Hi, we need a filament 3D printer of our own, a cartesian one for the bench. The instrument cases and vented lids we prototype have outgrown our small machines, and every one we send out costs us a week. It's for us only, so one machine this year. It should print parts up to 350 x 350 x 350 mm and 3 kg, in 0.2 mm layers, at 80 mm/s, accelerating at 3 m/s² with that weight aboard. Mostly PETG, now and then ASA, so 260 °C at the nozzle and 100 °C at the bed, with the bed hot within ten minutes. It has to take the 1.75 mm filament on 200 mm spools and the M6 nozzles we stock. I want to start a print from a memory stick, without a computer.

It goes on the workshop bench. There's 1.3 m of width and 1 m of depth for the machine and its leads, with a shelf 900 mm above the bench top. Two of us have to carry it in, so stay under 35 kg. The socket is 230 V and the machine may draw 1,150 W. The room is dry, 15 to 30 °C, a bit dusty. Prints run overnight: shut in everything at mains voltage, earth the metal, and if the power drops the head mustn't sink into the print.

I'd like materials and bought parts to stay under €1,500. We have the usual model shop: mill, lathe, welding, sheet metal, woodwork, saws, a router and printers of several kinds. Outside we can use foundries, moulders, sheet and wire shops, circuit board houses, and the trade suppliers of motion parts, profile and electrics.

The designer's answer:

**What the brief loads**

The heaviest moving thing is a full bed. Plate, glass, heater, carriage and ball blocks come to about 5.5 kg, and the print adds 3 kg. At 3 m/s² that needs 8.5 × 3 = 26 N plus the drag of the wipers. The head is about 1 kg, so 3 N. For 0.2 mm layers, what matters is how far the bed and beam sag as things move.

**Which part moves**

One choice is a box frame with the bed sinking as the print grows. It takes less depth, but needs twelve frame members and lifts 8.5 kg on screws. The other is a bed sliding front to back under a fixed portal. That needs seven members, and only the light beam is lifted. Its bed sweeps 820 mm, which a 1 m bench allows, so I take the sliding bed.

The base is 560 × 700 mm, with the uprights outside it. Supply and controller hang on the uprights, since the bench has the width. A 200 mm spool on the 715 mm portal would hit the shelf, so the spool gets a stand of its own.

**Frame and braces**

Welded 40 mm steel tube, 3 mm thick, would weigh 15 kg over the 4.33 m of members. Slotted 40 mm aluminium profile, about 590 mm² in section, weighs 7 kg. Steel would bring the machine from an estimated 26 kg to 34 kg, right at the limit. The profile is sawn square, and only the uprights also need a cross hole and a tapped end. Its slots take the other fittings.

A 100 N push at the top of the portal would put about 69 N m on the uprights' feet. Two long braces to the front of the base turn that into at most 100 / cos 56.3° = 180 N along a brace, even if one takes it all. They are M10 rods in PVC sleeves, set by knobs. The sleeves leave 510 mm between them; the X stroke of 402 mm plus 105 mm of head needs 507 mm, so the head passes them by 1 to 2 mm as drawn. A bowed sleeve could use that up, so the gap has to be gauged, and the X stops moved inward if it's short.

**Bed rails and drive**

The two Y rails rest only on the cross members, with 620 mm free between. A full bed puts about 21 N on each block, 215 mm in from the supports. With I = 8,900 mm⁴, a size 20 rail sags 0.1 mm; size 15 has under half the I and sags 0.2 mm, a whole layer. So the rails are size 20.

A NEMA 17 on a 20-tooth pulley gives 35 N lasting. Against 26 N plus drag, that is too close for a motor without feedback. A NEMA 23 gives 90 N, with the 6 mm belt setting the limit. Its own driver runs it at 1.9 A of its 4.2 A, so it makes about a fifth of its full heat and its bracket can be PETG.

The carriage is 4 mm aluminium, laser-cut. Four springs hold the heated plate above it, squeezed from 40 to 32 mm, about 35 N each. With its print in the middle, the loaded bed puts about 17 N on each, so the levelling screws stay tight; 3 kg right over one corner would beat that corner's spring.

**Beam and lead screws**

The beam is 20 mm profile with a size 15 rail on its front. The rail alone would sag about 0.05 mm under the head. A NEMA 17 and belt drive the head with 35 N, against the 3 N needed.

Two Tr8 screws of 2 mm lead lift the beam, each with its own NEMA 17. One motor and a cross belt would keep the ends in step, but that belt spans 604 mm and needs its own tensioner. Each screw gives 230 N, against about 40 N for the whole beam. The thread's slope is 2 / (π × 7) = 0.09, below the friction of brass on steel, so the beam stays up without power. The beam's ends land on posts with the nozzle 0.2 mm above the glass, which is also how a beam gone out of level is squared. For that the controller lowers the Z drivers' reference from 1.5 A to 0.5 A, so a stalled screw, which peaks at 330 N on full current, pushes its end of the beam onto the post with about 330 / 3 = 110 N.

**Feeding and melting**

A feed motor on the frame would make the head lighter, but would push filament through a long, springy tube. X has force to spare, so the motor rides on the head. A 17:51 gear pair turns an 8 mm knurled wheel with 0.5 N m, or 0.5 / 0.004 = 125 N of push. A sprung lever presses the filament on it with about 60 N.

A 40 W cartridge heats the block. The steel heat break keeps the PTFE liner up in the finned sink, away from 260 °C.

**Heating the bed**

Plate and glass hold about 3 kJ/K, so 80 K takes 240 kJ. The 24 V supply could spare perhaps 250 W: 16 minutes. An 800 W mains mat does it in 5 minutes before losses. It leaves 350 W for the 24 V side, whose 10 A fuse holds it to 240 W. A solid-state relay switches it.

**How one of each gets made**

For a single machine a mould or casting pattern can't pay back, and milling every bracket would eat the budget. Brackets, carriers and cases are therefore printed. Forks, brace arms and lever are laid so that the pull runs along the layers. On the head, holes that set bearings or gears are bored or reamed afterwards.

PETG is the default. The head's five main prints and every other print that carries a NEMA 17 are ASA, because those motors can pass the temperature where PETG softens. Mains enclosures are flame-retardant ABS. Feed shaft, gears and heat sink are turned, the gears' teeth are milled, the heater block is sawn from bar, and the circuit board is bought to our layout.

Rails, blocks, screws, belts, motors, supply, stop button, probe, hot-end fittings and drag chain are bought. A small touch screen with a USB socket starts prints from the stick.

**Leads**

The head's loom runs through a 26-link chain and ends in an 18-way plug, so the head comes off without cutting wires. The bed's 6 mm cord rolls in a loop of 46 mm radius, 7.7 times its diameter, into a trough on the carriage. Mains and low-voltage leads have separate ways in the clips, except at the bed's loop, where the sheathed sensor lead runs beside the heater's cord. Inlet, supply, frame and bed plate each have a wire to one earth bar.

The inlet's switch is at the back, out of reach for someone with a hand caught by the bed or under the beam. So the mains cord first passes a red stop button at the front left, on a printed shelf on the side member, 80 mm clear of the bed's sweep. It latches and breaks both poles, and is rated 10 A against the 1,080 / 230 = 4.7 A drawn. With the power off, the bed can be pushed away and the lead screws turned by hand.

**Putting it together**

Slot nuts go into each profile before its ends close. Base, portal, Y rails and bed follow. The beam is built on the bench with the head on it and screwed to the Z blocks. Lead screws drop in from above, then top blocks, braces and electrics. The extruder's cover comes off without upsetting the gears: motor and body have their own screws, and dowels keep the gear mesh.

**Check against the brief**

- Print size: met; the travels are 402 × 400 × 402 mm, and the 380 mm heater covers a 350 mm part.
- 3 kg, 80 mm/s, 3 m/s²: met on force and speed (X 120 mm/s, Y 100 mm/s). Ringing and the melting rate are to be tested, and a heavy print belongs near the middle of the bed until stiffer springs are worked out.
- 0.2 mm layers: to be tested. A full step lifts 0.01 mm, but the rails sag 0.1 mm and the carriage's arms about as much again under a full print, together a whole layer. A thicker carriage or a rest under the rails' middle has to be worked out.
- 260 °C and 100 °C: to be tested, as is the bed's warm-up, 5 minutes before losses. So is ASA, which may warp on this open frame and then needs a hood.
- Filament size, memory stick: met; the liner's bore is 2 mm and the screen takes the stick.
- Nozzles in stock: to be checked; the heater block is tapped M6, but they need 7 mm of thread.
- 200 mm spools: missed. The spool's stand is still to be designed, and the model doesn't have it. Its place and its height under the shelf have to be worked out, and a way in for the filament above the tallest print. The head takes the filament in at 260 to 660 mm above the bench, and the left brace crosses that path at 620 mm.
- Dust and a warm room: to be tested. The ball blocks have wipers, but the lead screws are bare. Motors and controller have to be measured with the room at 30 °C.
- 230 V, 1,150 W: to be measured; 800 W plus 240 W through a supply of about 85 % efficiency is some 1,080 W. The 6 % left may not cover the mat's tolerance; if not, a mat of the same size but less power goes in.
- Bench and shelf: met without the spool's stand; about 1,150 mm wide with the cable loops, 930 mm deep with the bed's sweep and the leads, 795 mm high.
- 35 kg: 26 kg estimated, to be weighed.
- Mains shut in, metal earthed: provided for; earth continuity is to be tested before first use.
- Head stays up without power: to be tested with the screws greased.
- €1,500: not costed; the parts list has to be priced before ordering. Sawn profile, printed brackets and stock motion parts serve it.

Weak spots I accept: no axis has an encoder, so a lost step spoils the print. Still open: the Z motors' own bearings carry the beam, 20 to 30 N each, and are pulled upward with about 110 N each while it's squared; both loads pass the 10 N or so usual for such motors, so each screw needs a thrust bearing that holds both ways, unless their data sheet allows more. The mains cord and the 24 V lead loop over the bench and need tying down, and the screen lies loose, propped up by its memory stick, and needs a foot. The glass outside the heater runs cooler.

design.py (build123d, millimetres) builds the pieces and their assembly, and ends with product, the parts list, where each made piece names the folder of its shop programs. Part 1 of 5:

FILE: design.py
"""A home-built filament printer with a moving bed (Y), a head on a beam (X) and two lead screws (Z)."""

import math
from functools import cache

from build123d import *


# Frame
BASE_X, BASE_Y = 560, 700
PROFILE, SLOT, SLOT_FLOOR, CORE = 40, 8.2, 7.8, 6.8
HALF = PROFILE / 2
FOOT_D, FOOT_H = 20, 5
GRIP = 5  # every fitting is this thick under its slot screws
BASE_Z = FOOT_H + GRIP
BASE_TOP, BASE_MID = BASE_Z + PROFILE, BASE_Z + HALF
SIDE_X, CROSS_Y, SIDE_L = BASE_X / 2 - HALF, BASE_Y / 2 - HALF, BASE_Y - 2 * PROFILE
UP_X, UP_Y, UP_L = BASE_X / 2 + HALF, 130, 705  # an upright's middle, front face and length
UP_MID, UP_BACK, PORTAL_Z = UP_Y + HALF, UP_Y + PROFILE, BASE_Z + UP_L
UP_TAP_DEPTH = 20
BRACKET_W, GUSSET_LEG = 36, 113
GUSSET_HOLES = [(55, HALF), (95, HALF), (HALF, 55), (HALF, 95)]
CLEAR = {2: 2.4, 3: 3.4, 4: 4.5, 5: 5.5, 6: 6.6, 8: 9, 10: 10.6}  # clearance holes
SINK = {3: 6.5, 4: 8, 5: 10.5, 6: 12, 8: 17}  # counterbores
WASHERS, TOOTHED = {5: (10, 1, 5.3), 6: (17, 3, 6.4), 8: (16, 1.6, 8.4)}, {3: (6, 0.4, 3.2), 6: (11, 0.7, 6.4)}  # outside, thickness, bore
SEAT_PRESS, LUG_T = 0.08, 0.8
INSERT_D, INSERT_L, INSERT_HOLE = 4, 6, 7.5  # M3 heat-set inserts

# Braces
BRACE_X, BRACE_ANGLE, BRACE_SPAN = 266, 56.3, 838
EYE_LOW = (-374, 62)  # y and z of the lower eye
EYE_W, EYE_T, EYE_NOSE = 26, 24, 22
KNOB_D, KNOB_L, KNOB_FLOOR, KNOB_SEAT = 26, 22, 6, 3
SLEEVE_D, SLEEVE_WALL, ROD_L = 22, 2, 900
SLEEVE_L = BRACE_SPAN - EYE_T - 2 * (KNOB_L - KNOB_SEAT)
RISE = (math.cos(math.radians(BRACE_ANGLE)), math.sin(math.radians(BRACE_ANGLE)))
EYE_HIGH = (EYE_LOW[0] + BRACE_SPAN * RISE[0], EYE_LOW[1] + BRACE_SPAN * RISE[1])

# Profile rails: width, height, screw hole, counterbore and its depth
HGR15, HGR20, RAIL_PITCH, RAIL_PLAY = (15, 15, 4.5, 7.5, 5.3), (20, 17.5, 6, 9.5, 8.5), 60, 0.05
# Their blocks: width, height, steel length, hole spacing along and across, thread, its depth
HGW15, HGH15, HGH20 = (47, 24, 40, 30, 38, 5, 9), (34, 28, 40, 26, 26, 4, 5), (44, 30, 50, 36, 32, 5, 6)
BLOCK_LIFT, BLOCK_SEAL, CAP15, CAP20 = 4.5, 1.2, (34, 23, 11), (43, 28, 13.5)  # end caps: width, height, length

# Steppers: flange, length, corner cut, screw square, pilot, shaft, rotor
NEMA17, NEMA23, SHAFT_L = (42.3, 40, 4.5, 31, 22, 5, 26), (57, 112, 4, 47.14, 38.1, 8, 38), 24
MOTOR_CAP, MOTOR_THREAD, NEMA23_FLANGE, SHAFT_FLAT, FLAT_L = 8, 5, 5, 0.5, 20
Y_DRIVER, Y_DRIVER_X, Y_DRIVER_HOLES, Y_DRIVER_EAR, Y_DRIVER_PLUGS = (118, 34, 76), 134, 112, 4, (25, 10)  # DM542 case; its plugs' place and height

# Cables: loom, 24 V cord and chain loom, mains cord, thin lead
LOOM_D, CORD_D, MAINS_D, THIN_D = 10, 8, 6, 3
BUSHES = {THIN_D: (7.9, 7), MAINS_D: (12.7, 11.4), CORD_D: (15.9, 14), LOOM_D: (19, 16.8)}  # strain-relief bushes by their cord: the hole, and across its flats
SADDLE, SADDLE_MAINS, SADDLE_LOW = (16, 42, 9.5), (-17, -8), (7, 19)  # a cable clip, and its ways for mains and for low voltage
SADDLE_SIDE_Y, SADDLE_INNER_X, SADDLE_OUTER_X, SADDLE_BED_Y = 300, 115, 230, -172

# GT2 belts, 6 wide, on 20 teeth: 40 mm a turn
BELT_W, BELT_T, BELT_PITCH, TEETH, PULLEY_D = 6, 0.9, 2, 20, 12.2
BELT_POCKET = ((0.35, 0), (0.5, 0.75), (1.5, 0.75), (1.65, 0))  # one pitch of a jaw for GT2 teeth
PULLEY_FLANGE, PULLEY_HUB, PULLEY_TRACK, PULLEY_L = 16, 7.3, 7.4, 16
PULLEY_MID = PULLEY_HUB + PULLEY_TRACK / 2
FORK, FORK_GAP, FORK_TAIL, FORK_L, FORK_NUT, FORK_PLAY = 20, 10, 7, 24, 15, 0.3

# Home switches: at its stop an axis has pressed the lever 3.8 of its 5.5 mm
SWITCH_SIZE, SWITCH_HOLES, SWITCH_ROOT, SWITCH_PINS = (20, 10, 6.4), [(-4.75, 2.5), (4.75, 2.5)], (-9, -8.7), (-8, 0, 8)
SWITCH_SET = SWITCH_SIZE[1] + 1.7

# Y axis and bed
Y_RAIL_X, Y_BLOCK_Y, Y_TRAVEL, BED_Y = 72, 95, 400, 74
Y_BELT_Z, Y_IDLER_Y, Y_MOTOR_Y, Y_MOTOR_X = 68, -318, 398, -18
Y_STOP, Y_FIXING_X, Y_WALL_T, Y_MOTOR_FIXINGS, GUARD_T = 328, 37, 6, (-4, 36), 3
TUNNEL_W, TUNNEL_END, TUNNEL_WALL, Y_KNOB_D, Y_KNOB_L, Y_KNOB_FLOOR = 28, 48, 6, 23, 26, 11
Y_SWITCH = (18, Y_STOP + SWITCH_SET, 79)
PLATE_T, GLASS_T, BED_SIZE, HEATER_SIZE, HEATER_T, FOAM_T = 4, 4, 420, 380, 1.5, 8
PLATE_CHAMFER = 0.4  # on both faces of bed plate and carriage, where hands and cables pass
CARRIAGE_Z = BASE_TOP + HGH20[1]
CARRIAGE_TOP, CARRIAGE_END = CARRIAGE_Z + PLATE_T, Y_STOP - Y_TRAVEL / 2
Y_AHEAD = 5  # the bed's travel lies this far ahead of the middle, so that the nozzle stops short of the glass clip
SPRING_D, SPRING_WIRE, SPRING_L, SPRING_FREE, SPRING_COILS = 12, 1.5, 32, 40, 10
BED_Z = CARRIAGE_TOP + SPRING_L
GLASS_Z = BED_Z + PLATE_T
LEVEL_AT, WHEEL_D, WHEEL_T, WHEEL_FLOOR, WHEEL_LOBES, BED_COUNTERSINK = 162, 62, 11, 4, 8, 9
ANCHOR_HOLES = [(-10, -16), (-10, 16)]
TROUGH_HOLES, TROUGH_X, TROUGH_Y = [(190, -70), (190, -50)], (212, 232), (-130, 10)
TROUGH_MID, TROUGH_RIB = sum(TROUGH_X) / 2, (-80, -25)
TROUGH_WAYS = {MAINS_D: 12, THIN_D: 25.5}  # heights of the heater's cord and the thermistor's lead
BED_EARTH, BOOT_SIZE, BOOT_Y = (200, -150), (25, 30, 10), -115
CLIP_X, CLIP_W = 186, 25
PRINT_SIZE, PRINT_H, PRINT_BORE = (190, 182), 10, 120

# Z axis
SCREW_AT = (2, -64)  # the lead screw, from the middle of its upright's front face
Z_MOTOR_Z, Z_PLATE_T, Z_RAIL_L, Z_BLOCK_Z, Z_RANGE = 74, 6, 600, 235, (-10, 392)
Z_FIXINGS = {"wall": -10, "foot": (-40, -14)}
LEAD_D, LEAD, LEAD_L, LEAD_Z = 8, 2, 600, 102
COUPLER_D, COUPLER_L, COUPLER_Z, COUPLER_SCREWS = 19, 25, 88, (5, 20)
NUT_FLANGE, NUT_FLANGE_T, NUT_BODY, NUT_CIRCLE = 22, 3.5, 10.2, 16
TOP_CAP, TOP_NOSE, TOP_NOSE_D, TOP_FLOOR = 22, 20, 30, 8
TOP_LIP, TOP_BARB = 1.2, 0.3
Z_STOP = Z_BLOCK_Z + HGW15[2] / 2 + CAP15[2] + Z_RANGE[1]

# X axis; a carrier's sizes count outward from its upright's middle, and up from the beam's
BEAM, BEAM_L, BEAM_Z, X_RAIL_L, X_RANGE = 20, 670, 193, 560, (-196, 206)
CARRIER_T, CARRIER_X, CARRIER_Z, NUT_Z, NUT_GRIP = 6, (-26, 35), (-45, 67), -22, 21
CARRIER_BACK = -HGW15[1]
CARRIER_FACE = CARRIER_BACK - CARRIER_T
BEAM_Y = UP_Y + CARRIER_FACE - BEAM / 2
BEAM_FIXINGS, CARRIER_GRIP = (-14, 22), 3
X_BELT_DROP, X_MOTOR_X, X_IDLER_X, X_TUNNEL, X_DRAW_X, PULLEY_COVER_T = 12.5, 60, 47, (10, 30), 35, 20
LOOM_EYE = (18, 36)  # the eye's x and z, from the X motor's axis

# Drag chain
LINKS, LINK_P, LINK_H, LINK_W, LINK_WALL, LINK_PIN, LINK_PLAY = 26, 25, 17, 20, 1.8, 5, 0.3
CHAIN_Y, CHAIN_START, CHAIN_END = 85, (258, 267), (-34, 236)
CHAIN_LEAD, CHAIN_ARCH, CHAIN_BEND, CHAIN_SWING = 168, 0.85, 3.7, (0, 52)  # first link's heading, arch a link, links in the bend, swing of a link
END_FLOOR, END_T, END_HOLES, END_SWING, POST_FIXING = -8.6, 2.5, (20, 31), (-6, 52), 312

# Head; the extruder's sizes count from where the filament passes the feed wheel
FEED = (-12, 0, 203)
HEAD_BACK = BEAM_Y - BEAM / 2 - HGH15[1]
HEAD_T, HEAD_X, HEAD_Z, HEAD_WALL, HEAD_STOP = 8, (-32, 32), (164, 225), (16, 20), 40
BRIDGE_Z, BRIDGE_BACK = BEAM_Z + HGH15[0] / 2 + 1, BEAM_Y + BEAM / 2 - 1
LEDGE_X, LEDGE_T = -51, CHAIN_END[1] + END_FLOOR - HEAD_Z[1]
X_STOP, X_SWITCH_FIXING = LEDGE_X + X_RANGE[0], -274
X_SWITCH = (X_STOP - SWITCH_SET, BEAM_Z + 18)
HEAD_BUSH = (7, CHAIN_Y, CHAIN_END[1] + 3)
HEAD_PLUG_AT, HEAD_SOCKET, HEAD_PLUG, HEAD_PLUG_Z = (34, 233), (31, 11), (28, 8), (-9, 10, 16)  # Micro-Fit 2 x 9; its leads' end, mouth and loom's end
FILAMENT_D, FEED_D, FEED_Y = 1.75, 8, 4.85
MODULE, PINION_TEETH, GEAR_TEETH, BACKLASH, GEAR_BORE = 0.5, 17, 51, 0.1, 4
GEAR_X, PINION_X, PINION_KEY, PINION_RELIEF, PRESS, SLIP = (11.5, 15.5), (5.2, 16.8), 5.6, 5.1, 0.03, 0.04
FEED_MOTOR_Y = FEED_Y + MODULE * (PINION_TEETH + GEAR_TEETH) / 2
MOTOR_SCREW, BODY_SCREW, *FEED_SCREWS = [(FEED_MOTOR_Y + j * NEMA17[3] / 2, k * NEMA17[3] / 2) for j, k in ((-1, -1), (1, 1), (-1, 1), (1, -1))]
FRONT_SCREW, MOTOR_COUNTERSINK = (-18, -18.5), 6.8
HOUSING_Y, HOUSING_Z, COVER_T, CAVITY, COVER_SINK = (-25, 43.5), 23, 15, 5, 4
BEARING_608, BEARING_685, BEARING_623 = (8, 22, 7, 12.5), (5, 11, 5, 6.9), (3, 10, 4, 5.2)  # bore, outside, width, inner ring
JOURNAL_D, COLLAR_D, KNURL_L, END_PLAY = BEARING_685[0], 6.5, 6, 0.1
PIVOT, PINCH_Y, LEVER_Y, LEVER_TOP, LEVER_SWING = (-13, -10), -(FILAMENT_D + BEARING_623[1]) / 2, (-13, -7), 50, 6
THUMB_PAD, DOWEL_D, DOWEL_L, DOWELS, FEED_CONE = (22, 15), 3, 30, [PIVOT, (39, 0)], 3.2
LEVER_SPRING_D, LEVER_WIRE, LEVER_SPRING_Z, LEVER_SPRING_L, LEVER_FREE, LEVER_COILS = 7, 0.9, 15, 9, 12, 3.5
SINK_Z, SINK_L, FIN_D, FIN_T, FIN_GAP, FINS, SINK_CORE = -48.5, 37, 22, 1.2, 2, 8, 10
MOUNT_D, MOUNT_NECK, MOUNT_GROOVE, SINK_THREAD, LINER_D, LINER_BORE = 16, 12, (27.3, 33.3), 12, 4, 4.1  # E3D groove mount
BREAK_GAP, BREAK_IN, BREAK_UP, NOZZLE_TIP = 3, 5, 10, 5.3
HOT_W, HOT_Y, HOT_T, CARTRIDGE, THERMISTOR = 16, (-9, 14), 12, (8.5, 6), (-6, 3)  # the last two: y and diameter
HOT_Z = SINK_Z - BREAK_GAP - HOT_T
TIP_Z = HOT_Z - NOZZLE_TIP
SHROUD_T, SHROUD_SCREWS = 6, [(-10, -2), (10, -2)]
SOCK_T, DUCT_LIFT, DUCT_AIM, DUCT_FLOOR, DUCT_ROOF = 1.5, 3.5, -1.5, (11, -23), (25, -15)  # floor and roof: fall in degrees, and where each ends
BLOWER_AT, BLOWER_R, BLOWER_T, BLOWER_EARS = (16, -31), 25.5, 15, [(-21.5, 19), (21.5, -19)]
FAN_AT, FAN_WALL, FAN_T = (0, -39), (12, 18), 10
FAN30, FAN40 = (30, 24), (40, 32)  # frame and screw square
PROBE_AT, PROBE_HOLES, PROBE_FLANGE, PROBE_D = (-31, -42, -23.5), 18, 2.3, 12

# Supply and electronics
PSU_SIZE, PSU_AT, PSU_HOLES, PSU_STAND = (50, 115, 215), (-342, 202.5, 332.5), (50, 150), 22
PSU_EAR_HOLES, PSU_FIXINGS, COWL_HOLES = [(-12.5, -75), (-37.5, -75)], (-45, 45), [(-44, 48), (44, 48)]
WALL, LID_T, POST, COVER_DEPTH, INLET_AT, INLET_CUT = 2.5, 3, 8, 60, (-25, -138), (27.5, 47)
COVER_WAYS, COVER_PLAY = {CORD_D: (-25, -40), MAINS_D: (-25, -10), THIN_D: (-22, 6)}, 0.3
EARTH_BAR, EARTH_BAR_X, EARTH_BAR_LIFT, EARTH_BAR_HOLES, EARTH_WAYS = (7, 52, 9), -44, 16, 44, (-12, -4, 4, 12)
PLUG_L, WALL_PLUG_D, WALL_PLUG_AT = 44, 37, (-545, 470)
# Stop button: its x from the left side member's face, and its y; its box's width and height; its glands' spacing, end and height
STOP_AT, STOP_SIZE, STOP_HOLES, STOP_EAR, STOP_FLOOR, STOP_FIXINGS, STOP_GLANDS = (-45, -250), (70, 55), 84, 3, 9, (-30, 30), (34, 47, 25)
TERMINAL_X, TERMINAL_PITCH, INLET_TABS, FRAME_EARTH_Z = -15, 9.5, (-7, 0, 7), 120
CASE_LEFT = -12  # both cases start this far inside the upright's middle
CASE, CASE_Z, RELAY_BOX, RELAY_Z, CASE_FIXINGS = (133, 50, 103), 360.5, (90, 40, 130), 210, (-25, 25)
CASE_GROMMETS, CASE_LOOM, CASE_FAN, FAN_PAD, FAN_LEAD = [(28, 28), (54, 28), (82, 28), (102, 28)], (28, -30), (80, 27), 3.5, (52, 27)
VENT_D, VENT_PITCH, GROMMET_HOLE, GROMMET_LIP, TIE_W = 9, 18, 14, 1.5, 2.5
BOARD_SIZE, BOARD_T, BOARD_HOLES, BOARD_LIFT = (110, 94), 1.6, (102, 86), 13
BOARD_X = CASE_LEFT + CASE[0] / 2
# Middles of the board's sockets
MOTORS, DRIVER_PITCH, SOCKET_H = {"feed motor": 0, "X motor": 1, "right Z motor": 3, "left Z motor": 4}, 21.5, 7
SOCKETS = {name: ((k - 2) * DRIVER_PITCH, -7) for name, k in MOTORS.items()} | {
    "Y driver": (0, 7), "supply": (-47, -20), "heater": (-33, -20), "blower": (-21, -19), "sink fan": (-11, -19), "nozzle thermistor": (-1, -19), "probe": (13, -19), "X switch": (27, -19), "Y switch": (43, -19),
    "screen": (4, -30), "relay": (22, -30), "bed thermistor": (32, -30), "case fan": (-4, 27)}
PROCESSOR_AT, USB_RISE, USB_WINDOW = (27.5, 27.3), (5, 13.3), 15  # USB_RISE: the module's port over the board, on plain headers and on sockets
RELAY_SIZE, RELAY_X, RELAY_UP, RELAY_HOLES, RELAY_TERMINALS = (44, 58, 22), 41.5, 23, 47.6, (27, 44)
RELAY_POSTS, HEAT_PLATE = INSERT_HOLE + 1.5, (63, 60)
RELAY_SEAT = RELAY_POSTS + PLATE_T
RELAY_GROMMETS, RELAY_CONTROL = [(RELAY_X + s * 18, RELAY_SEAT + 16) for s in (-1, 1)], (RELAY_X - RELAY_TERMINALS[0] / 2, RELAY_SEAT + 16)
STRIP_SIZE, STRIP_Z, STRIP_HOLES, STRIP_EAR, STRIP_POLES, STRIP_WAY = (18, 22, 18), -32, 31, 3, (5.5, -5.5), 10  # terminal block for neutral and earth
SCREEN_SIZE, SCREEN_AT, SCREEN_TURN, SCREEN_TILT, SCREEN_HEADER = (77, 150), (367, -257), -22, 8, 11
STICK_X, STICK_SIZE, BOX_SIZE, BOX_AHEAD = -15, (20, 72, 8), (70, 106), 48

ADD, CUT, KEEP = Mode.ADD, Mode.SUBTRACT, Mode.INTERSECT


# ---------------------------------------------------------------- features

def about(size, middle=0):
    return middle - size / 2, middle + size / 2


def corners(a, b, middle=(0, 0)):
    return [(u, v) for u in about(a, middle[0]) for v in about(b, middle[1])]


def polar(r, degrees):
    return r * math.cos(math.radians(degrees)), r * math.sin(math.radians(degrees))


def across(axis, span):
    """The sketch plane for a feature that runs along an axis between two limits; its coordinates are the other two, in x, y, z order."""
    return {"x": Plane.YZ.offset(min(span)), "y": Plane.XZ.offset(-max(span)), "z": Plane.XY.offset(min(span))}[axis]


def pad(axis, outline, span, mode=ADD, r=0):
    """An outline, with corners rounded by r, extruded along an axis."""
    plane = across(axis, span)
    with BuildSketch(plane) as sketch:
        Polygon(*outline, align=None)
        if r:
            fillet(sketch.vertices(), r)
    extrude(sketch.sketch, abs(span[1] - span[0]), dir=plane.z_dir, mode=mode)


def block(x, y, z, mode=ADD, r=0, axis="z"):
    """A box between limits, with the edges along one axis rounded by r."""
    u, v, span = {"x": (y, z, x), "y": (x, z, y), "z": (x, y, z)}[axis]
    pad(axis, [(u[0], v[0]), (u[1], v[0]), (u[1], v[1]), (u[0], v[1])], span, mode, r)


def rounds(axis, centres, d, span, mode=ADD):
    plane = across(axis, span)
    with BuildSketch(plane) as sketch:
        with Locations(*centres):
            Circle(d / 2)
    extrude(sketch.sketch, abs(span[1] - span[0]), dir=plane.z_dir, mode=mode)


def holes(axis, centres, d, span):
    rounds(axis, centres, d, span, CUT)


def flatted(axis, centre, d, flats, span, mode=ADD):
    """A round with two flats, which lie across its first coordinate."""
    plane = across(axis, span)
    with BuildSketch(plane) as sketch:
        with Locations(centre):
            Circle(d / 2)
            Rectangle(flats, d + 2, mode=KEEP)
    extrude(sketch.sketch, abs(span[1] - span[0]), dir=plane.z_dir, mode=mode)


def bush_holes(axis, centres, span, cord=CORD_D):
    for centre in centres:
        flatted(axis, centre, *BUSHES[cord], span, CUT)


def hexagon(flats, centre=(0, 0), turn=0):
    return [(centre[0] + u, centre[1] + v) for u, v in (polar(flats / math.sqrt(3), turn + 60 * k) for k in range(6))]


def turned(profile, mode=ADD):
    """A profile of (radius, z) revolved about z."""
    with BuildSketch(Plane.XZ) as sketch:
        Polygon(*profile, align=None)
    revolve(sketch.sketch, Axis.Z, mode=mode)


def left_hand(piece):
    with BuildPart() as p:
        mirror(piece, about=Plane.YZ)
    return p.part


def tube(outside, bore, length):
    with BuildPart() as p:
        rounds("z", [(0, 0)], outside, (0, length))
        holes("z", [(0, 0)], bore, (0, length))
    return p.part


O = [(0, 0)]


# ---------------------------------------------------------------- standard parts

CAP_HEAD = {2: (3.8, 1.5), 3: (5.5, 2.5), 4: (7, 3), 5: (8.5, 4), 8: (13, 6)}  # across, key
BUTTON_HEAD = {3: (5.7, 1.65, 2), 5: (9.5, 2.75, 3), 6: (10.5, 3.3, 4)}  # across, high, key
SUNK_HEAD = {3: (1.86, 2), 4: (2.48, 2.5)}  # high, key
NUT = {3: (5.5, 2.4), 4: (7, 3.2), 5: (8, 4.7), 10: (16, 8.4)}  # flats, high


def shank(d, length):
    return [(0, -length), (0.38 * d, -length), (d / 2, 0.12 * d - length)]


@cache
def make_cap_screw(d, length):
    head, key = CAP_HEAD[d]
    with BuildPart() as p:
        turned([*shank(d, length), (d / 2, 0), (head / 2, 0), (head / 2, 0.9 * d), (0.45 * head, d), (0, d)])
        pad("z", hexagon(key), (0.45 * d, d), CUT)
    return p.part


@cache
def make_button_screw(d, length):
    head, high, key = BUTTON_HEAD[d]
    with BuildPart() as p:
        turned([*shank(d, length), (d / 2, 0), (head / 2, 0), (head / 2, 0.15 * high), (0.45 * head, 0.4 * high), (0.35 * head, 0.78 * high), (0.23 * head, high), (0, high)])
        pad("z", hexagon(key), (0.35 * high, high), CUT)
    return p.part


@cache
def make_sunk_screw(d, length):
    head_h, key = SUNK_HEAD[d]
    with BuildPart() as p:
        turned([*shank(d, length), (d / 2, -head_h), (d / 2 + head_h, 0), (0, 0)])
        pad("z", hexagon(key), (-0.45 * d, 0), CUT)
    return p.part


@cache
def make_draw_bolt():
    d, length, head_h = 5, 50, 3.5
    with BuildPart() as p:
        turned([*shank(d, length), (d / 2, 0), (0, 0)])
        pad("z", hexagon(NUT[d][0]), (0, head_h))
    return p.part


@cache
def make_set_screw(d, length):
    with BuildPart() as p:
        turned([*shank(d, length), (d / 2, 0), (0, 0)])
        pad("z", hexagon(d / 2), (-1.5, 0), CUT)
    return p.part


@cache
def make_nut(d, collar=0):
    flats, high = NUT[d]
    with BuildPart() as p:
        pad("z", hexagon(flats), (0, high))
        turned([(d / 2, 0), (flats / 2, 0), (0.6 * flats, 0.12 * d), (0.6 * flats, high - 0.12 * d), (flats / 2, high), (d / 2, high)], KEEP)
        if collar:
            turned([(d / 2, high), (0.47 * flats, high), (0.4 * flats, high + collar), (d / 2, high + collar)])
    return p.part


@cache
def make_washer(d):
    outside, thick, bore = WASHERS[d]
    return tube(outside, bore, thick)


@cache
def make_toothed_washer(d):
    outside, thick, bore = TOOTHED[d]
    with BuildPart() as p:
        rounds("z", O, outside, (0, thick))
        holes("z", O, bore, (0, thick))
        holes("z", [polar(outside / 2, 45 * k) for k in range(8)], outside / 6, (0, thick))
    return p.part


@cache
def make_insert(d, length):
    with BuildPart() as p:
        turned([(d / 2, 0), (d / 2 + 0.5, 0), (d / 2 + 0.5, -length), (d / 2, -length)])
    return p.part


# Slot nuts: length, neck, body and keel width, then the depths of top, shoulder, flank and keel under the profile's face
NUT8, NUT6 = (16, 7.8, 13, 9, 1, 4.3, 8, 10.3), (10, 5.8, 9.5, 5.6, 0.6, 1.8, 3.4, 5.2)


@cache
def make_slot_nut(size, d):
    length, neck, body, keel, top, lip, flank, bottom = size
    half = [(neck / 2, -top), (neck / 2, -lip), (body / 2, -lip), (body / 2, -flank), (keel / 2, -bottom)]
    with BuildPart() as p:
        pad("x", half + [(-y, z) for y, z in half[::-1]], about(length))
        holes("z", O, d, (-bottom, 0))
    return p.part


@cache
def make_ring(bearing, outer):
    bore, outside, width, split = bearing
    return tube(outside, split + 0.2, width) if outer else tube(split, bore, width)


@cache
def make_foot():
    with BuildPart() as p:
        turned([(0, 0), (FOOT_D / 2, 0), (0.42 * FOOT_D, -FOOT_H), (0, -FOOT_H)])
    return p.part


@cache
def make_grommet():
    bore, lip, lip_t = 10.6, 17, GROMMET_LIP
    with BuildPart() as p:
        turned([(bore / 2, lip_t), (lip / 2, lip_t), (lip / 2, 0), (GROMMET_HOLE / 2, 0), (GROMMET_HOLE / 2, -WALL), (lip / 2, -WALL), (lip / 2, -WALL - lip_t), (bore / 2, -WALL - lip_t)])
    return p.part


@cache
def make_bush(cord):
    """A split bush that pinches its cord and snaps into a flatted hole; the wall's face is z = 0."""
    (d, flats), barb, nose, flange = BUSHES[cord], 0.4, 1.5, 2
    with BuildPart() as p:
        turned([(0, 0), (d / 2, 0), (d / 2, -WALL), (d / 2 + barb, -WALL), (d / 2 - 0.5, -WALL - nose), (0, -WALL - nose)])
        block(about(flats), about(2 * d), (-WALL - nose, 0), KEEP)
        flatted("z", (0, 0), d + 3, flats + 3, (0, flange))
        holes("z", O, cord, (-WALL - nose, flange))
        block(about(2 * d), about(1.5), (-WALL - nose, flange / 2), CUT)
    return p.part


@cache
def make_cable_tie():
    """Drawn tight on a row of leads, behind their grommet."""
    strap, wide = 1, TIE_W
    with BuildPart() as p:
        block(about(8.4 + 2 * strap), about(4 + 2 * strap), (0, wide), r=2.5)
        block((4.2, 9), about(4.5), (0, wide))
        block(about(8.4), about(4), (0, wide), CUT, r=1.5)
    return p.part


@cache
def make_loom_tie():
    strap = 1
    with BuildPart() as p:
        rounds("z", O, CORD_D + 2 * strap, about(TIE_W))
        block((0, CORD_D / 2 + 4.5), about(4.5), about(TIE_W))
        block((0, CORD_D / 2 + 9), about(strap), about(TIE_W))
        holes("z", O, CORD_D, about(TIE_W))
    return p.part


@cache
def make_earth_lug(d):
    thick, barrel = LUG_T, 3.6
    with BuildPart() as p:
        rounds("z", O, 2 * d, (0, thick))
        block((0, d + 8), about(barrel), (0, thick))
        block((d + 2, d + 8), about(barrel), (0, barrel), r=1, axis="x")
        holes("z", O, CLEAR[d], (0, thick))
    return p.part


# ---------------------------------------------------------------- frame

def slotted(size, corner, slot, core, length):
    """A slotted profile along z; slot is half a slot's outline, from its mouth to its floor."""
    with BuildSketch() as section:
        RectangleRounded(size, size, corner)
        with PolarLocations(0, 4):
            Polygon(*[(u, -v) for u, v in slot[::-1]], *slot, align=None, mode=CUT)
        Circle(core / 2, mode=CUT)
        if size == PROFILE:
            with GridLocations(30.2, 30.2, 2, 2):
                RectangleRounded(7, 7, 2, mode=CUT)
    extrude(section.sketch, length)


SLOT8 = [(21, SLOT / 2), (15.7, SLOT / 2), (15.7, 6.8), (18, 6.8), (18, 10.2), (11.8, 10.2), (SLOT_FLOOR, 6.2)]  # 8 mm T-slot
SLOT6 = [(11, 3.1), (8.2, 3.1), (8.2, 5.5), (6.6, 5.5), (3.9, 2.8)]  # 6 mm T-slot


@cache
def make_cross_member():
    with BuildPart() as p:
        slotted(PROFILE, 3.5, SLOT8, CORE, BASE_X)
    return p.part


@cache
def make_side_member():
    with BuildPart() as p:
        slotted(PROFILE, 3.5, SLOT8, CORE, SIDE_L)
    return p.part


@cache
def make_upright():
    with BuildPart() as p:
        slotted(PROFILE, 3.5, SLOT8, CORE, UP_L)
        holes("x", [(0, HALF)], CLEAR[6], about(PROFILE))  # bolt into the side member
        holes("z", O, 8, (UP_L - UP_TAP_DEPTH, UP_L))  # M8 for the top block
    return p.part


@cache
def make_x_beam():
    with BuildPart() as p:
        slotted(BEAM, 1.5, SLOT6, 4.2, BEAM_L)
    return p.part


@cache
def make_corner_bracket():
    land, web = 8, 3
    with BuildPart() as p:
        pad("z", [(0, 0), (PROFILE, 0), (PROFILE, land), (land, PROFILE), (0, PROFILE)], about(BRACKET_W))
        block((GRIP, PROFILE), (GRIP, PROFILE), about(BRACKET_W - 2 * web), CUT)
        holes("y", [(HALF, 0)], CLEAR[6], (0, GRIP))
        holes("x", [(HALF, 0)], CLEAR[6], (0, GRIP))
    return p.part


@cache
def make_gusset():
    with BuildPart() as p:
        pad("z", [(0, 0), (GUSSET_LEG, 0), (GUSSET_LEG, PROFILE), (PROFILE, GUSSET_LEG), (0, GUSSET_LEG)], (0, GRIP), r=3)
        holes("z", GUSSET_HOLES, CLEAR[6], (0, GRIP))
    return p.part


@cache
def make_cable_clip():
    # Holds cables along x on a profile's face, mains apart from low voltage; a tooth grips the mains cord
    long, wide, high = SADDLE
    with BuildPart() as p:
        block(about(long), about(wide), (0, high), r=2)
        block(about(long), SADDLE_MAINS, (0, MAINS_D), CUT)
        block(about(long), SADDLE_LOW, (0, CORD_D), CUT)
        pad("y", [(-1, MAINS_D), (0, MAINS_D - 0.5), (1, MAINS_D)], SADDLE_MAINS)
        holes("z", O, CLEAR[6], (0, GRIP))
        holes("z", O, SINK[6], (GRIP, high))
    return p.part


def on_brace(eye, along, ahead):
    """The (y, z) that lies so far up a brace from an eye, and so far in front of it."""
    return eye[0] + along * RISE[0] - ahead * RISE[1], eye[1] + along * RISE[1] + ahead * RISE[0]


def eye_hole(eye):
    with Locations(Plane((0, *eye), z_dir=(0, *RISE))):
        Cylinder(CLEAR[10] / 2, EYE_T + 2, mode=CUT)


@cache
def make_brace_clamp_right():
    """Caps a front corner of the base; the origin is on the cross member's upper front edge."""
    eye, end, back, web = (EYE_LOW[0] + BASE_Y / 2, EYE_LOW[1] - BASE_TOP), BASE_X / 2 - BRACE_X, 44, -32
    with BuildPart() as p:
        block((-end, end + 4), (-GRIP, back), (-PROFILE, GRIP), r=2, axis="x")
        pad("x", [on_brace(eye, a, n) for a, n in ((-EYE_T / 2, EYE_NOSE), (EYE_T / 2, EYE_NOSE), (EYE_T / 2, web), (-EYE_T / 2, web))], about(EYE_W), r=3)
        block((-end, end), (0, back), (-PROFILE, 0), CUT)
        eye_hole(eye)
        holes("z", [(0, HALF)], CLEAR[6], (0, GRIP))
        holes("y", [(0, -HALF)], CLEAR[6], (-GRIP, 0))
        holes("y", [(0, -HALF)], SINK[6], (-PROFILE, -GRIP))
    return p.part


@cache
def make_brace_clamp_left():
    return left_hand(make_brace_clamp_right())


@cache
def make_brace_arm():
    """Reaches forward from the top beam; the origin is on the beam's upper front edge."""
    eye, foot_t, foot, lip = (EYE_HIGH[0] - UP_Y, EYE_HIGH[1] - PORTAL_Z), 8, 38, 15
    with BuildPart() as p:
        pad("x", [on_brace(eye, EYE_T / 2, EYE_NOSE), on_brace(eye, -EYE_T / 2, EYE_NOSE), on_brace(eye, -EYE_T / 2, -16), (-foot_t, -10), (-foot_t, -foot),
                  (foot, -foot), (foot, lip), on_brace(eye, EYE_T / 2, -70)], about(EYE_W), r=2.5)
        block(about(EYE_W), (0, PROFILE), (-PROFILE, 0), CUT)
        eye_hole(eye)
        holes("y", [(0, -HALF)], CLEAR[6], (-GRIP, 0))
        holes("y", [(0, -HALF)], SINK[6], (-2 * foot_t, -GRIP))
        holes("z", [(0, HALF)], CLEAR[6], (0, GRIP))
        holes("z", [(0, HALF)], SINK[6], (GRIP, PROFILE))
    return p.part


@cache
def make_brace_knob():
    """Traps an M10 nut; its mouth centres the sleeve."""
    with BuildPart() as p:
        rounds("z", O, KNOB_D, (0, KNOB_L))
        chamfer(p.edges().filter_by(GeomType.CIRCLE), 0.6)
        holes("z", O, CLEAR[10], (0, KNOB_L))
        pad("z", hexagon(NUT[10][0] + 0.3), (KNOB_FLOOR, KNOB_L), CUT)
        holes("z", O, SLEEVE_D + 0.4, (KNOB_L - KNOB_SEAT, KNOB_L))
    return p.part


@cache
def make_brace_end_knob():
    """Traps the M10 nut on a rod's end; its outer rim is rounded."""
    with BuildPart() as p:
        rounds("z", O, KNOB_D, (0, KNOB_L))
        fillet(p.edges().sort_by(Axis.Z)[-1], 3)
        chamfer(p.edges().sort_by(Axis.Z)[0], 0.6)
        holes("z", O, CLEAR[10], (0, KNOB_L))
        pad("z", hexagon(NUT[10][0] + 0.3), (KNOB_FLOOR, KNOB_L), CUT)
    return p.part


@cache
def make_brace_sleeve():
    return tube(SLEEVE_D, SLEEVE_D - 2 * SLEEVE_WALL, SLEEVE_L)


@cache
def make_brace_rod():
    with BuildPart() as p:
        rounds("z", O, 10, (-ROD_L, 0))
        chamfer(p.edges().filter_by(GeomType.CIRCLE), 0.6)
    return p.part


@cache
def make_top_block_right():
    """Caps an upright and holds the lead screw's top bearing; the origin is on the upright's upper front edge."""
    (x, y), seat, back, stop = SCREW_AT, TOP_LIP - TOP_NOSE, -HGR15[1] - 1, Z_STOP - PORTAL_Z
    with BuildPart() as p:
        pad("z", [(x - TOP_NOSE_D / 2, y), (x + TOP_NOSE_D / 2, y), (HALF, 0), (-HALF, 0)], (-TOP_NOSE, TOP_CAP))
        rounds("z", [SCREW_AT], TOP_NOSE_D, (-TOP_NOSE, TOP_CAP))
        block(about(PROFILE), (0, PROFILE), (0, TOP_CAP))
        pad("x", [(back, -TOP_NOSE), (back, stop), (1 - CAP15[1], stop), (CARRIER_FACE, -TOP_NOSE)], about(28))  # stops the Z block while the head still clears the braces
        holes("z", [(0, HALF)], CLEAR[8], (0, TOP_CAP))
        holes("z", [(0, HALF)], SINK[8], (TOP_FLOOR, TOP_CAP))
        holes("z", [SCREW_AT], BEARING_608[1] - SEAT_PRESS, (seat, seat + BEARING_608[2]))  # seat of a 608 bearing, behind a lip
        with Locations((x, y, seat - TOP_LIP / 2)):
            Cone(BEARING_608[1] / 2 + TOP_BARB, BEARING_608[1] / 2 - TOP_BARB, TOP_LIP, mode=CUT)
        holes("z", [SCREW_AT], BEARING_608[1] - 5, (-TOP_NOSE, -5))
    return p.part


@cache
def make_top_block_left():
    return left_hand(make_top_block_right())


# ---------------------------------------------------------------- rails, motors and belts

def rail_section(rail, play=0):
    w, h = rail[0] / 2 + play, rail[1]
    half = [(w, 0), (w, 0.3 * h), (w - 2, 0.42 * h), (w - 2, 0.58 * h), (w, 0.72 * h), (w, h - 1 + play), (w - 1, h + play)]
    return half + [(-y, z) for y, z in half[::-1]]


def rail_holes(length):
    count = int((length - 40) // RAIL_PITCH) + 1
    return [(k - (count - 1) / 2) * RAIL_PITCH for k in range(count)]


@cache
def make_rail(rail, length):
    _, high, hole, sink, depth = rail
    at = [(x, 0) for x in rail_holes(length)]
    with BuildPart() as p:
        pad("x", rail_section(rail), about(length))
        holes("z", at, hole, (0, high))
        holes("z", at, sink, (high - depth, high))
    return p.part


@cache
def make_rail_plug():
    with BuildPart() as p:
        rounds("z", O, HGR20[3], (-2.5, 0))
    return p.part


@cache
def make_block(rail, size):
    wide, high, length, along, aside, thread, depth = size
    with BuildPart() as p:
        block(about(length), about(min(wide, rail[0] * 2.25)), (BLOCK_LIFT, high))
        block(about(length), about(wide), (high - depth, high))
        pad("x", rail_section(rail, RAIL_PLAY), about(length), CUT)
        holes("z", corners(along, aside), thread, (high - depth, high))
    return p.part


@cache
def make_block_seals(rail, size, cap):
    """A block's two end caps, and the wiper strips under it."""
    wide, high, length = cap
    whole = about(size[2] + 2 * length)
    with BuildPart() as p:
        block(whole, about(wide), (BLOCK_LIFT - BLOCK_SEAL, high), r=1, axis="x")
        block(about(size[2]), about(wide), (BLOCK_LIFT, high), CUT)
        pad("x", rail_section(rail, 0.1), whole, CUT)
        for end in whole:  # the grease port and the two screws of each cap
            holes("x", [(0, high - 4), (4.5 - wide / 2, high / 2), (wide / 2 - 4.5, high / 2)], 4, about(5, end))
    return p.part


def motor_shell(motor, span, waist=False):
    """A length of a stepper's outside; a NEMA 23 is hollowed at its corners behind the flange."""
    flange, _, cut, square = motor[:4]
    a = flange / 2
    pad("z", [q for s in (1, -1) for q in ((s * a, s * (cut - a)), (s * a, s * (a - cut)), (s * (a - cut), s * a), (s * (cut - a), s * a))], span)
    if waist and motor == NEMA23:
        for x, y in corners(square + 10, square + 10):
            block(about(19, x), about(19, y), span, CUT, r=4)


def motor_thread(motor):
    return [(x, y, 0) for x, y in corners(motor[3], motor[3])]


@cache
def make_motor_front(motor):
    square, pilot, shaft = motor[3:6]
    with BuildPart() as p:
        motor_shell(motor, (-MOTOR_CAP, -NEMA23_FLANGE), waist=True)
        motor_shell(motor, (-NEMA23_FLANGE, 0))
        rounds("z", O, pilot, (0, 2))
        holes("z", O, shaft + 0.1, (-MOTOR_CAP, 2))
        holes("z", corners(square, square), 3 if motor == NEMA17 else 5.1, (-MOTOR_THREAD, 0))
    return p.part


@cache
def make_motor_stator(motor):
    length, rotor = motor[1], motor[6]
    span = (MOTOR_CAP - length, -MOTOR_CAP)
    with BuildPart() as p:
        motor_shell(motor, span, waist=True)
        holes("z", O, rotor + 0.4, span)
        holes("z", [polar(0.66 * rotor, 22.5 + 45 * k) for k in range(8)], 0.22 * rotor, span)  # winding slots
    return p.part


@cache
def make_motor_rear(motor):
    flange, length = motor[:2]
    with BuildPart() as p:
        motor_shell(motor, (-length, MOTOR_CAP - length), waist=True)
        if motor == NEMA17:
            block((0, flange / 2 + 6), about(16), (-length, 7 - length))  # JST PH socket
            block((flange / 2 + 2, flange / 2 + 6), about(13), (1.2 - length, 5.8 - length), CUT)
        else:
            rounds("x", [(0, 3.5 - length)], 6.5, (0, flange / 2 + 2))  # outlet of its fixed lead
        holes("z", O, motor[5] + 0.1, (2 - length, MOTOR_CAP - length))
    return p.part


@cache
def make_motor_rotor(motor):
    length, shaft, rotor = motor[1], motor[5], motor[6]
    with BuildPart() as p:
        rounds("z", O, shaft, (2.2 - length, SHAFT_L))
        chamfer(p.edges().filter_by(GeomType.CIRCLE), 0.3)
        rounds("z", O, rotor, (MOTOR_CAP + 0.1 - length, -MOTOR_CAP - 0.1))
        block((shaft / 2 - SHAFT_FLAT, shaft), about(shaft), (SHAFT_L - FLAT_L, SHAFT_L), CUT)
    return p.part


@cache
def make_y_driver():
    # Stands on the narrow foot of its heat sink, with its screw plugs outward
    (long, wide, high), (plug_x, plug_h), case = Y_DRIVER, Y_DRIVER_PLUGS, 100
    with BuildPart() as p:
        block(about(long), about(wide), (0, Y_DRIVER_EAR))
        block(about(case), about(wide), (0, high), r=1)
        for k in range(1, 8):
            block(about(case), (wide / 2 - 8, wide / 2), about(5, 9 * k + 2), CUT)
        for s in (1, -1):
            block(about(32, s * plug_x), about(12), (high, high + plug_h))
        holes("z", [(x, 0) for x in about(Y_DRIVER_HOLES)], CLEAR[4], (0, Y_DRIVER_EAR))
    return p.part


def belt_teeth(span):
    holes("z", [polar(PULLEY_D / 2 - 0.2, 360 * k / TEETH) for k in range(TEETH)], 1.1, span)


@cache
def make_pulley(bore):
    track = (PULLEY_HUB, PULLEY_HUB + PULLEY_TRACK)
    with BuildPart() as p:
        rounds("z", O, PULLEY_D, track)
        belt_teeth(track)
        rounds("z", O, PULLEY_FLANGE, (0, PULLEY_HUB))
        rounds("z", O, PULLEY_FLANGE, (track[1], PULLEY_L))
        holes("z", O, bore, (0, PULLEY_L))
        holes("x", [(0, PULLEY_HUB / 2)], 3, (0, PULLEY_FLANGE))
        holes("y", [(0, PULLEY_HUB / 2)], 3, (0, PULLEY_FLANGE))
    return p.part


@cache
def make_idler():
    flange, wide, race = 18, 8.8, 8
    with BuildPart() as p:
        rounds("z", O, PULLEY_D, about(PULLEY_TRACK))
        belt_teeth(about(PULLEY_TRACK))
        for s in (1, -1):
            rounds("z", O, flange, (s * PULLEY_TRACK / 2, s * wide / 2))
        holes("z", O, race - 2, about(wide))
        holes("z", O, race, about(PULLEY_TRACK - 1))
    return p.part


@cache
def make_idler_race():
    # The inner rings, drawn as one with the two shims beside them
    with BuildPart() as p:
        rounds("z", O, 5.8, about(FORK_GAP))
        rounds("z", O, 7.9, about(PULLEY_TRACK - 1.1))
        holes("z", O, 3, about(FORK_GAP))
    return p.part


@cache
def make_belt(span):
    # The belt's back, from the pulley at the origin to the idler along +x. It is an open length whose ends meet in the jaw; drawn closed and without teeth
    with BuildPart() as p:
        with BuildSketch():
            with Locations((span / 2, 0)):
                SlotCenterToCenter(span, PULLEY_D + 2 * BELT_T)
                SlotCenterToCenter(span, PULLEY_D, mode=CUT)
        extrude(amount=BELT_W / 2, both=True)
    return p.part


@cache
def make_idler_fork():
    """Carries an idler on the z axis, and is drawn along +x by an M5 screw in a trapped nut."""
    flats, high = NUT[5]
    with BuildPart() as p:
        block((-FORK_TAIL, FORK_L), about(FORK), about(FORK))
        chamfer(p.edges().filter_by(Axis.X), 1)
        block((-FORK_TAIL, FORK_NUT - 4.5), about(FORK), about(FORK_GAP), CUT)
        holes("z", O, CLEAR[3], about(FORK))
        holes("x", O, CLEAR[5], (FORK_NUT - 4.5, FORK_L))
        block((FORK_NUT - 0.3, FORK_NUT + high), (-5, FORK / 2), about(flats + 0.3), CUT)
    return p.part


def belt_jaw(axis, middle, length, z, side, span):
    """The slit that grips a belt's run, across the given axis. The run's toothed face is at height z, and looks up (side 1) or down (side -1)."""
    (start, end), back, count = about(length, middle), z - side * BELT_T, int(length / BELT_PITCH) - 1
    rack = [(middle + BELT_PITCH * (k - count / 2) + u, z + side * deep) for k in range(count) for u, deep in BELT_POCKET]
    pad(axis, [(start, z), *rack, (end, z), (end, back), (start, back)], span, CUT)


@cache
def make_switch():
    length, high, thick = SWITCH_SIZE
    with BuildPart() as p:
        block(about(length), (0, high), (0, thick), r=0.8)
        for x in SWITCH_PINS:
            block(about(0.8, x), (-3.5, 0), about(3, thick / 2))
        holes("z", SWITCH_HOLES, 2.4, (0, thick))
        block(SWITCH_ROOT, (high - 5, high), about(4, thick / 2), CUT)
    return p.part


@cache
def make_switch_lever():
    high, thick = SWITCH_SIZE[1:]
    with BuildPart() as p:
        pad("z", [(SWITCH_ROOT[0], high - 5), (SWITCH_ROOT[1], high - 5), (SWITCH_ROOT[1], high + 1), (9, high + 5.2), (9, high + 5.5), (SWITCH_ROOT[0], high + 1.25)], about(4, thick / 2))
    return p.part


# ---------------------------------------------------------------- Y axis and bed

@cache
def make_y_tensioner():
    """Stands on the front cross member; the origin is on the middle of its top slot."""
    z, idler, top = Y_BELT_Z - BASE_TOP, Y_IDLER_Y + CROSS_Y, CARRIAGE_TOP - BASE_TOP
    back, wall = CROSS_Y - Y_STOP, idler - TUNNEL_END
    with BuildPart() as p:
        block(about(2 * Y_FIXING_X + 20), about(PROFILE), (0, GRIP), r=4)
        for s in (1, -1):
            block(about(4, 24 * s), (-18, 10), (GRIP, GRIP + 2.5))
        block(about(34), (-HALF - 6, -HALF), (-12, GRIP))
        block(about(TUNNEL_W), (wall - TUNNEL_WALL, back), (0, top), r=2, axis="y")
        block(about(FORK + 2 * FORK_PLAY), (wall, back), about(FORK + 2 * FORK_PLAY, z), CUT)
        block(about(FORK + 2 * FORK_PLAY), (wall, wall + 10), (z, top), CUT)
        holes("y", [(0, z)], CLEAR[5], (wall - TUNNEL_WALL, wall))
        holes("z", [(-Y_FIXING_X, 0), (Y_FIXING_X, 0)], CLEAR[6], (0, GRIP))
    return p.part


@cache
def make_tension_knob():
    neck, neck_l = 15, 6
    with BuildPart() as p:
        turned([(0, 0), (neck / 2, 0), (neck / 2, neck_l), (Y_KNOB_D / 2, neck_l + 4), (Y_KNOB_D / 2, Y_KNOB_L - 1), (Y_KNOB_D / 2 - 1, Y_KNOB_L), (0, Y_KNOB_L)])
        holes("z", [polar(Y_KNOB_D / 2 + 1.5, 60 * k + 30) for k in range(6)], 7, (0, Y_KNOB_L))
        holes("z", O, CLEAR[5], (0, Y_KNOB_L))
        pad("z", hexagon(NUT[5][0] + 0.3), (Y_KNOB_FLOOR, Y_KNOB_L), CUT)
    return p.part


Y_SWITCH_HOLES = [(Y_SWITCH[0] - u, Y_SWITCH[1] - v) for u, v in SWITCH_HOLES]

@cache
def make_y_motor_bracket():
    # Stands on the rear cross member
    motor, wall = (Y_MOTOR_Y - CROSS_Y, Y_BELT_Z - BASE_TOP), (Y_MOTOR_X, Y_MOTOR_X + Y_WALL_T)
    front, back, low, high, heel = Y_STOP - CROSS_Y, motor[0] + 31, motor[1] - 31, motor[1] + 31, -34
    x, y, deck = Y_SWITCH[0], Y_SWITCH[1] - CROSS_Y, Y_SWITCH[2] - BASE_TOP
    edge = Y_RAIL_X - HGH20[0] / 2 - 6  # the Y block passes 6 mm beside the foot
    with BuildPart() as p:
        block((wall[0], edge), (-14, HALF + GRIP), (0, GRIP))
        block((wall[0], edge), (HALF, HALF + GRIP), (heel, 0))
        pad("x", [(front, 0), (HALF, 0), (HALF, heel), (HALF + GRIP, heel), (motor[0] - 20, low - 4), (back, low - 4), (back, high), (motor[0] - 31, high), (front, CARRIAGE_TOP - BASE_TOP + 2)], wall)
        pad("z", [(wall[1], HALF + GRIP), (18, HALF + GRIP), (wall[1], back)], (low - 4, low))
        block(about(22, x), (y - 11, y + 3), (GRIP, deck), r=2)
        holes("x", [motor], NEMA23[4] + 0.4, wall)
        holes("x", corners(NEMA23[3], NEMA23[3], motor), CLEAR[4], wall)
        holes("z", [(u, 0) for u in Y_MOTOR_FIXINGS], CLEAR[6], (0, GRIP))
        holes("y", [(Y_MOTOR_FIXINGS[1], -HALF)], CLEAR[6], (HALF, HALF + GRIP))
        holes("z", [(u, v - CROSS_Y) for u, v in Y_SWITCH_HOLES], 3, (deck - 6, deck))
    return p.part


@cache
def make_y_pulley_guard():
    # Keeps fingers from the belt's nip; the origin is on the motor's axis, at the bracket's wall
    wide, room, reach, square = 21, PULLEY_FLANGE + 3, 26, NEMA23[3]
    with BuildPart() as p:
        block((0, GUARD_T), (room / 2, square / 2 + 6), about(square + 10), r=3, axis="x")
        block((0, wide), (-reach, room / 2 + WALL), about(room + 2 * WALL), r=2, axis="x")
        block((0, wide - 2), (-reach, room / 2), about(room), CUT)
        block((0, wide), (-reach, -room / 2), about(7))
        holes("x", corners(square, square)[2:], CLEAR[4], (0, GUARD_T))
    return p.part


Y_BLOCKS = corners(2 * Y_RAIL_X, 2 * Y_BLOCK_Y)
CARRIAGE_HOLES = [hole for at in Y_BLOCKS for hole in corners(HGH20[4], HGH20[3], at)]
LEVELS = corners(2 * LEVEL_AT, 2 * LEVEL_AT)


@cache
def make_bed_carriage():
    # Its front and rear edges are the Y stops
    waist, tab, tab_y = 102, TROUGH_HOLES[0][0] + 10, (TROUGH_HOLES[0][1] - 10, TROUGH_HOLES[1][1] + 10)
    arm = [(waist, 70), (LEVEL_AT + 18, LEVEL_AT - 4), (LEVEL_AT - 2, LEVEL_AT + 17)]
    rear, front = [arm + [(waist + 4 + more, CARRIAGE_END + more)] for more in (Y_AHEAD, -Y_AHEAD)]
    right = [(x, -y) for x, y in front[::-1]] + rear
    with BuildPart() as p:
        pad("z", right + [(-x, y) for x, y in right[::-1]], (0, PLATE_T), r=8)
        block((0, tab), tab_y, (0, PLATE_T), r=4)
        for s in (1, -1):
            block(about(76), (s * 36, s * 106), (0, PLATE_T), CUT, r=8)
            block((s * 30, s * 82), about(52), (0, PLATE_T), CUT, r=8)
        chamfer(p.faces().filter_by(Axis.Z).edges(), PLATE_CHAMFER)
        holes("z", CARRIAGE_HOLES, CLEAR[5], (0, PLATE_T))
        holes("z", LEVELS, CLEAR[4], (0, PLATE_T))
        holes("z", ANCHOR_HOLES, CLEAR[3], (0, PLATE_T))
        holes("z", TROUGH_HOLES, 3, (0, PLATE_T))  # M3
    return p.part


@cache
def make_y_belt_anchor():
    # Hangs under the carriage and grips the Y belt's upper run
    length, run = 44, Y_BELT_Z + PULLEY_D / 2 - CARRIAGE_Z
    with BuildPart() as p:
        block((-16, BELT_W / 2 + 1), about(length), (-12, 0))
        belt_jaw("x", 0, length, run, -1, (-BELT_W / 2 - 0.2, BELT_W))
        holes("z", ANCHOR_HOLES, INSERT_D, (-INSERT_HOLE, 0))
    return p.part


@cache
def make_bed_plate():
    with BuildPart() as p:
        block(about(BED_SIZE), about(BED_SIZE), (0, PLATE_T), r=2)
        chamfer(p.faces().filter_by(Axis.Z).edges(), PLATE_CHAMFER)
        with Locations(*[(x, y, PLATE_T) for x, y in LEVELS]):
            CounterSinkHole(CLEAR[4] / 2, BED_COUNTERSINK / 2, counter_sink_angle=90)
        holes("z", [BED_EARTH], 3, (0, PLATE_T))  # M3 earth screw
    return p.part


def bed_mat(thick):
    """A mat under the plate, with room for the springs."""
    block(about(HEATER_SIZE), about(HEATER_SIZE), (-thick, 0), r=5)
    holes("z", LEVELS, SPRING_D + 9, (-thick, 0))


@cache
def make_bed_heater():
    # Its cord and its thermistor's lead are moulded into a boot, sheaths and all
    with BuildPart() as p:
        bed_mat(HEATER_T)
        block((HEATER_SIZE / 2 - BOOT_SIZE[0], HEATER_SIZE / 2), about(BOOT_SIZE[1], BOOT_Y), (-BOOT_SIZE[2], 0))
    return p.part


@cache
def make_bed_insulation():
    # Notched round the heater's boot
    with BuildPart() as p:
        bed_mat(FOAM_T)
        block((HEATER_SIZE / 2 - BOOT_SIZE[0] - 1, HEATER_SIZE / 2), about(BOOT_SIZE[1] + 2, BOOT_Y), (-FOAM_T, 0), CUT)
    return p.part


@cache
def make_glass():
    with BuildPart() as p:
        block(about(BED_SIZE), about(BED_SIZE), (0, GLASS_T), r=2)
        chamfer(p.edges().group_by(Axis.Z)[-1], 0.6)
    return p.part


@cache
def make_glass_clip():
    """A foldback clip on the bed's front edge; the origin is on that edge, between glass and plate."""
    strip, reach, back, wire, bite = 0.4, 11, 1.5, 1.2, 0.1
    with BuildPart() as p:
        pad("x", [(reach, GLASS_T + strip), (-back - strip, GLASS_T + 1.6), (-back - strip, -PLATE_T - 1.6), (reach, -PLATE_T - strip), (reach, bite - PLATE_T), (reach - 3, bite - PLATE_T),
                  (-back, -PLATE_T - 1.2), (-back, GLASS_T + 1.2), (reach - 3, GLASS_T - bite), (reach, GLASS_T - bite)], about(CLIP_W))
        for s in (1, -1):
            z = (s * (GLASS_T + 1.4), s * (GLASS_T + 1.4 + wire))
            outer = [(6, reach - 1), (3.5, -9), (8, -16), (6, -21)]
            inner = [(6 - wire, reach - 1), (3.5 - wire, -9.3), (8 - 1.2 * wire, -16.2), (6 - 0.7 * wire, -21 + wire)]
            pad("z", outer + [(-x, y) for x, y in outer[::-1]] + [(-x, y) for x, y in inner] + inner[::-1], z)
    return p.part


@cache
def make_bed_spring():
    return tube(SPRING_D, SPRING_D - 2 * SPRING_WIRE, SPRING_L)


@cache
def make_levelling_wheel():
    """Bears on the carriage at z = 0, and traps an M4 nut."""
    with BuildPart() as p:
        rounds("z", O, WHEEL_D, (1 - WHEEL_T, -1))
        holes("z", [polar(WHEEL_D / 2 + 4, 360 / WHEEL_LOBES * (k + 0.5)) for k in range(WHEEL_LOBES)], 18, (-WHEEL_T, 0))
        rounds("z", O, 16, (-1, 0))
        holes("z", O, CLEAR[4], (-WHEEL_T, 0))
        pad("z", hexagon(NUT[4][0] + 0.3), (-WHEEL_T, -WHEEL_FLOOR), CUT)
    return p.part


@cache
def make_cable_trough():
    """Leads the heater's sheathed cables along the bed's right edge; the origin is on the middle of the carriage's top."""
    floor, high, wall, rib = 4, 32, WALL, 2
    with BuildPart() as p:
        block(TROUGH_X, TROUGH_Y, (0, high), r=3)
        block((TROUGH_HOLES[0][0] - 8, TROUGH_X[1]), (TROUGH_HOLES[0][1] - 10, TROUGH_HOLES[1][1] + 10), (0, floor))
        block((TROUGH_X[0] + wall, TROUGH_X[1] - wall), (TROUGH_Y[0] + wall, TROUGH_Y[1] - wall), (floor, high), CUT, r=0.4)
        block((TROUGH_MID - rib, TROUGH_MID), TROUGH_RIB, (floor, high))
        block((TROUGH_X[0], TROUGH_MID), (TROUGH_RIB[1] - rib, TROUGH_RIB[1]), (floor, high))
        for cord, z in TROUGH_WAYS.items():
            bush_holes("y", [(TROUGH_MID, z)], (TROUGH_Y[1] - wall, TROUGH_Y[1]), cord)
        block(about(6, TROUGH_X[0]), (TROUGH_Y[0] + 3, TROUGH_Y[0] + 45), (10, high), CUT)
        holes("z", TROUGH_HOLES, CLEAR[3], (0, floor))
    return p.part


@cache
def make_workpiece():
    (wide, deep), rim, pitch = PRINT_SIZE, 4, 11
    grid = [((i + j % 2 / 2) * pitch, j * pitch * 0.866) for j in range(-8, 9) for i in range(-8, 9)]
    with BuildPart() as p:
        block(about(wide), about(deep), (0, PRINT_H), r=2)
        block(about(wide - 2 * rim), about(deep - 2 * rim), (PRINT_H - 2, PRINT_H), CUT)
        holes("z", O, PRINT_BORE, (0, PRINT_H))
        holes("z", [(x, y) for x, y in grid if abs(x) < wide / 2 - 10 and math.hypot(x, y) > PRINT_BORE / 2 + 7], 7, (0, PRINT_H))
    return p.part


# ---------------------------------------------------------------- Z axis and beam

@cache
def make_z_motor_bracket_right():
    """Hangs the Z motor and ties the upright to the side member; the origin is on the upright's front face, level with the base top."""
    under, top = Z_MOTOR_Z - BASE_TOP, Z_MOTOR_Z + Z_PLATE_T - BASE_TOP
    inner, outer, front, toe, rest = -33, 40, -88, -58, BEAM_Z + CARRIER_Z[0] + Z_RANGE[0] - BASE_TOP
    with BuildPart() as p:
        block((inner, outer), (front, 0), (under, top))
        block((0.5 - HALF, HALF), (-GRIP, 0), (-24, under))
        pad("x", [(0, 0), (-35, 0), (front + 4, under), (0, under)], (inner, -HALF))
        block((toe, -HALF), (-28, 0), (0, GRIP))
        pad("y", [(toe, GRIP), (-HALF, GRIP), (-HALF, 0), (0, 0), (0, top), (inner, top)], (-GRIP, 0))
        block((10, CARRIER_X[1]), (CARRIER_FACE - 2, 0), (top, rest))  # the carrier lands on this post
        holes("z", [SCREW_AT], NEMA17[4] + 0.4, (under, top))
        holes("z", corners(NEMA17[3], NEMA17[3], SCREW_AT), CLEAR[3], (under, top))
        holes("y", [(0, Z_FIXINGS["wall"])], CLEAR[6], (-GRIP, 0))
        holes("z", [Z_FIXINGS["foot"]], CLEAR[6], (0, GRIP))
    return p.part


@cache
def make_z_motor_bracket_left():
    return left_hand(make_z_motor_bracket_right())


@cache
def make_coupler():
    with BuildPart() as p:
        rounds("z", O, COUPLER_D, (0, COUPLER_L))
        chamfer(p.edges().filter_by(GeomType.CIRCLE), 0.5)
        holes("z", O, NEMA17[5], (0, COUPLER_L))
        holes("z", O, LEAD_D, (LEAD_Z - COUPLER_Z, COUPLER_L))
        holes("x", [(0, z) for z in COUPLER_SCREWS], 4, (0, COUPLER_D))
    return p.part
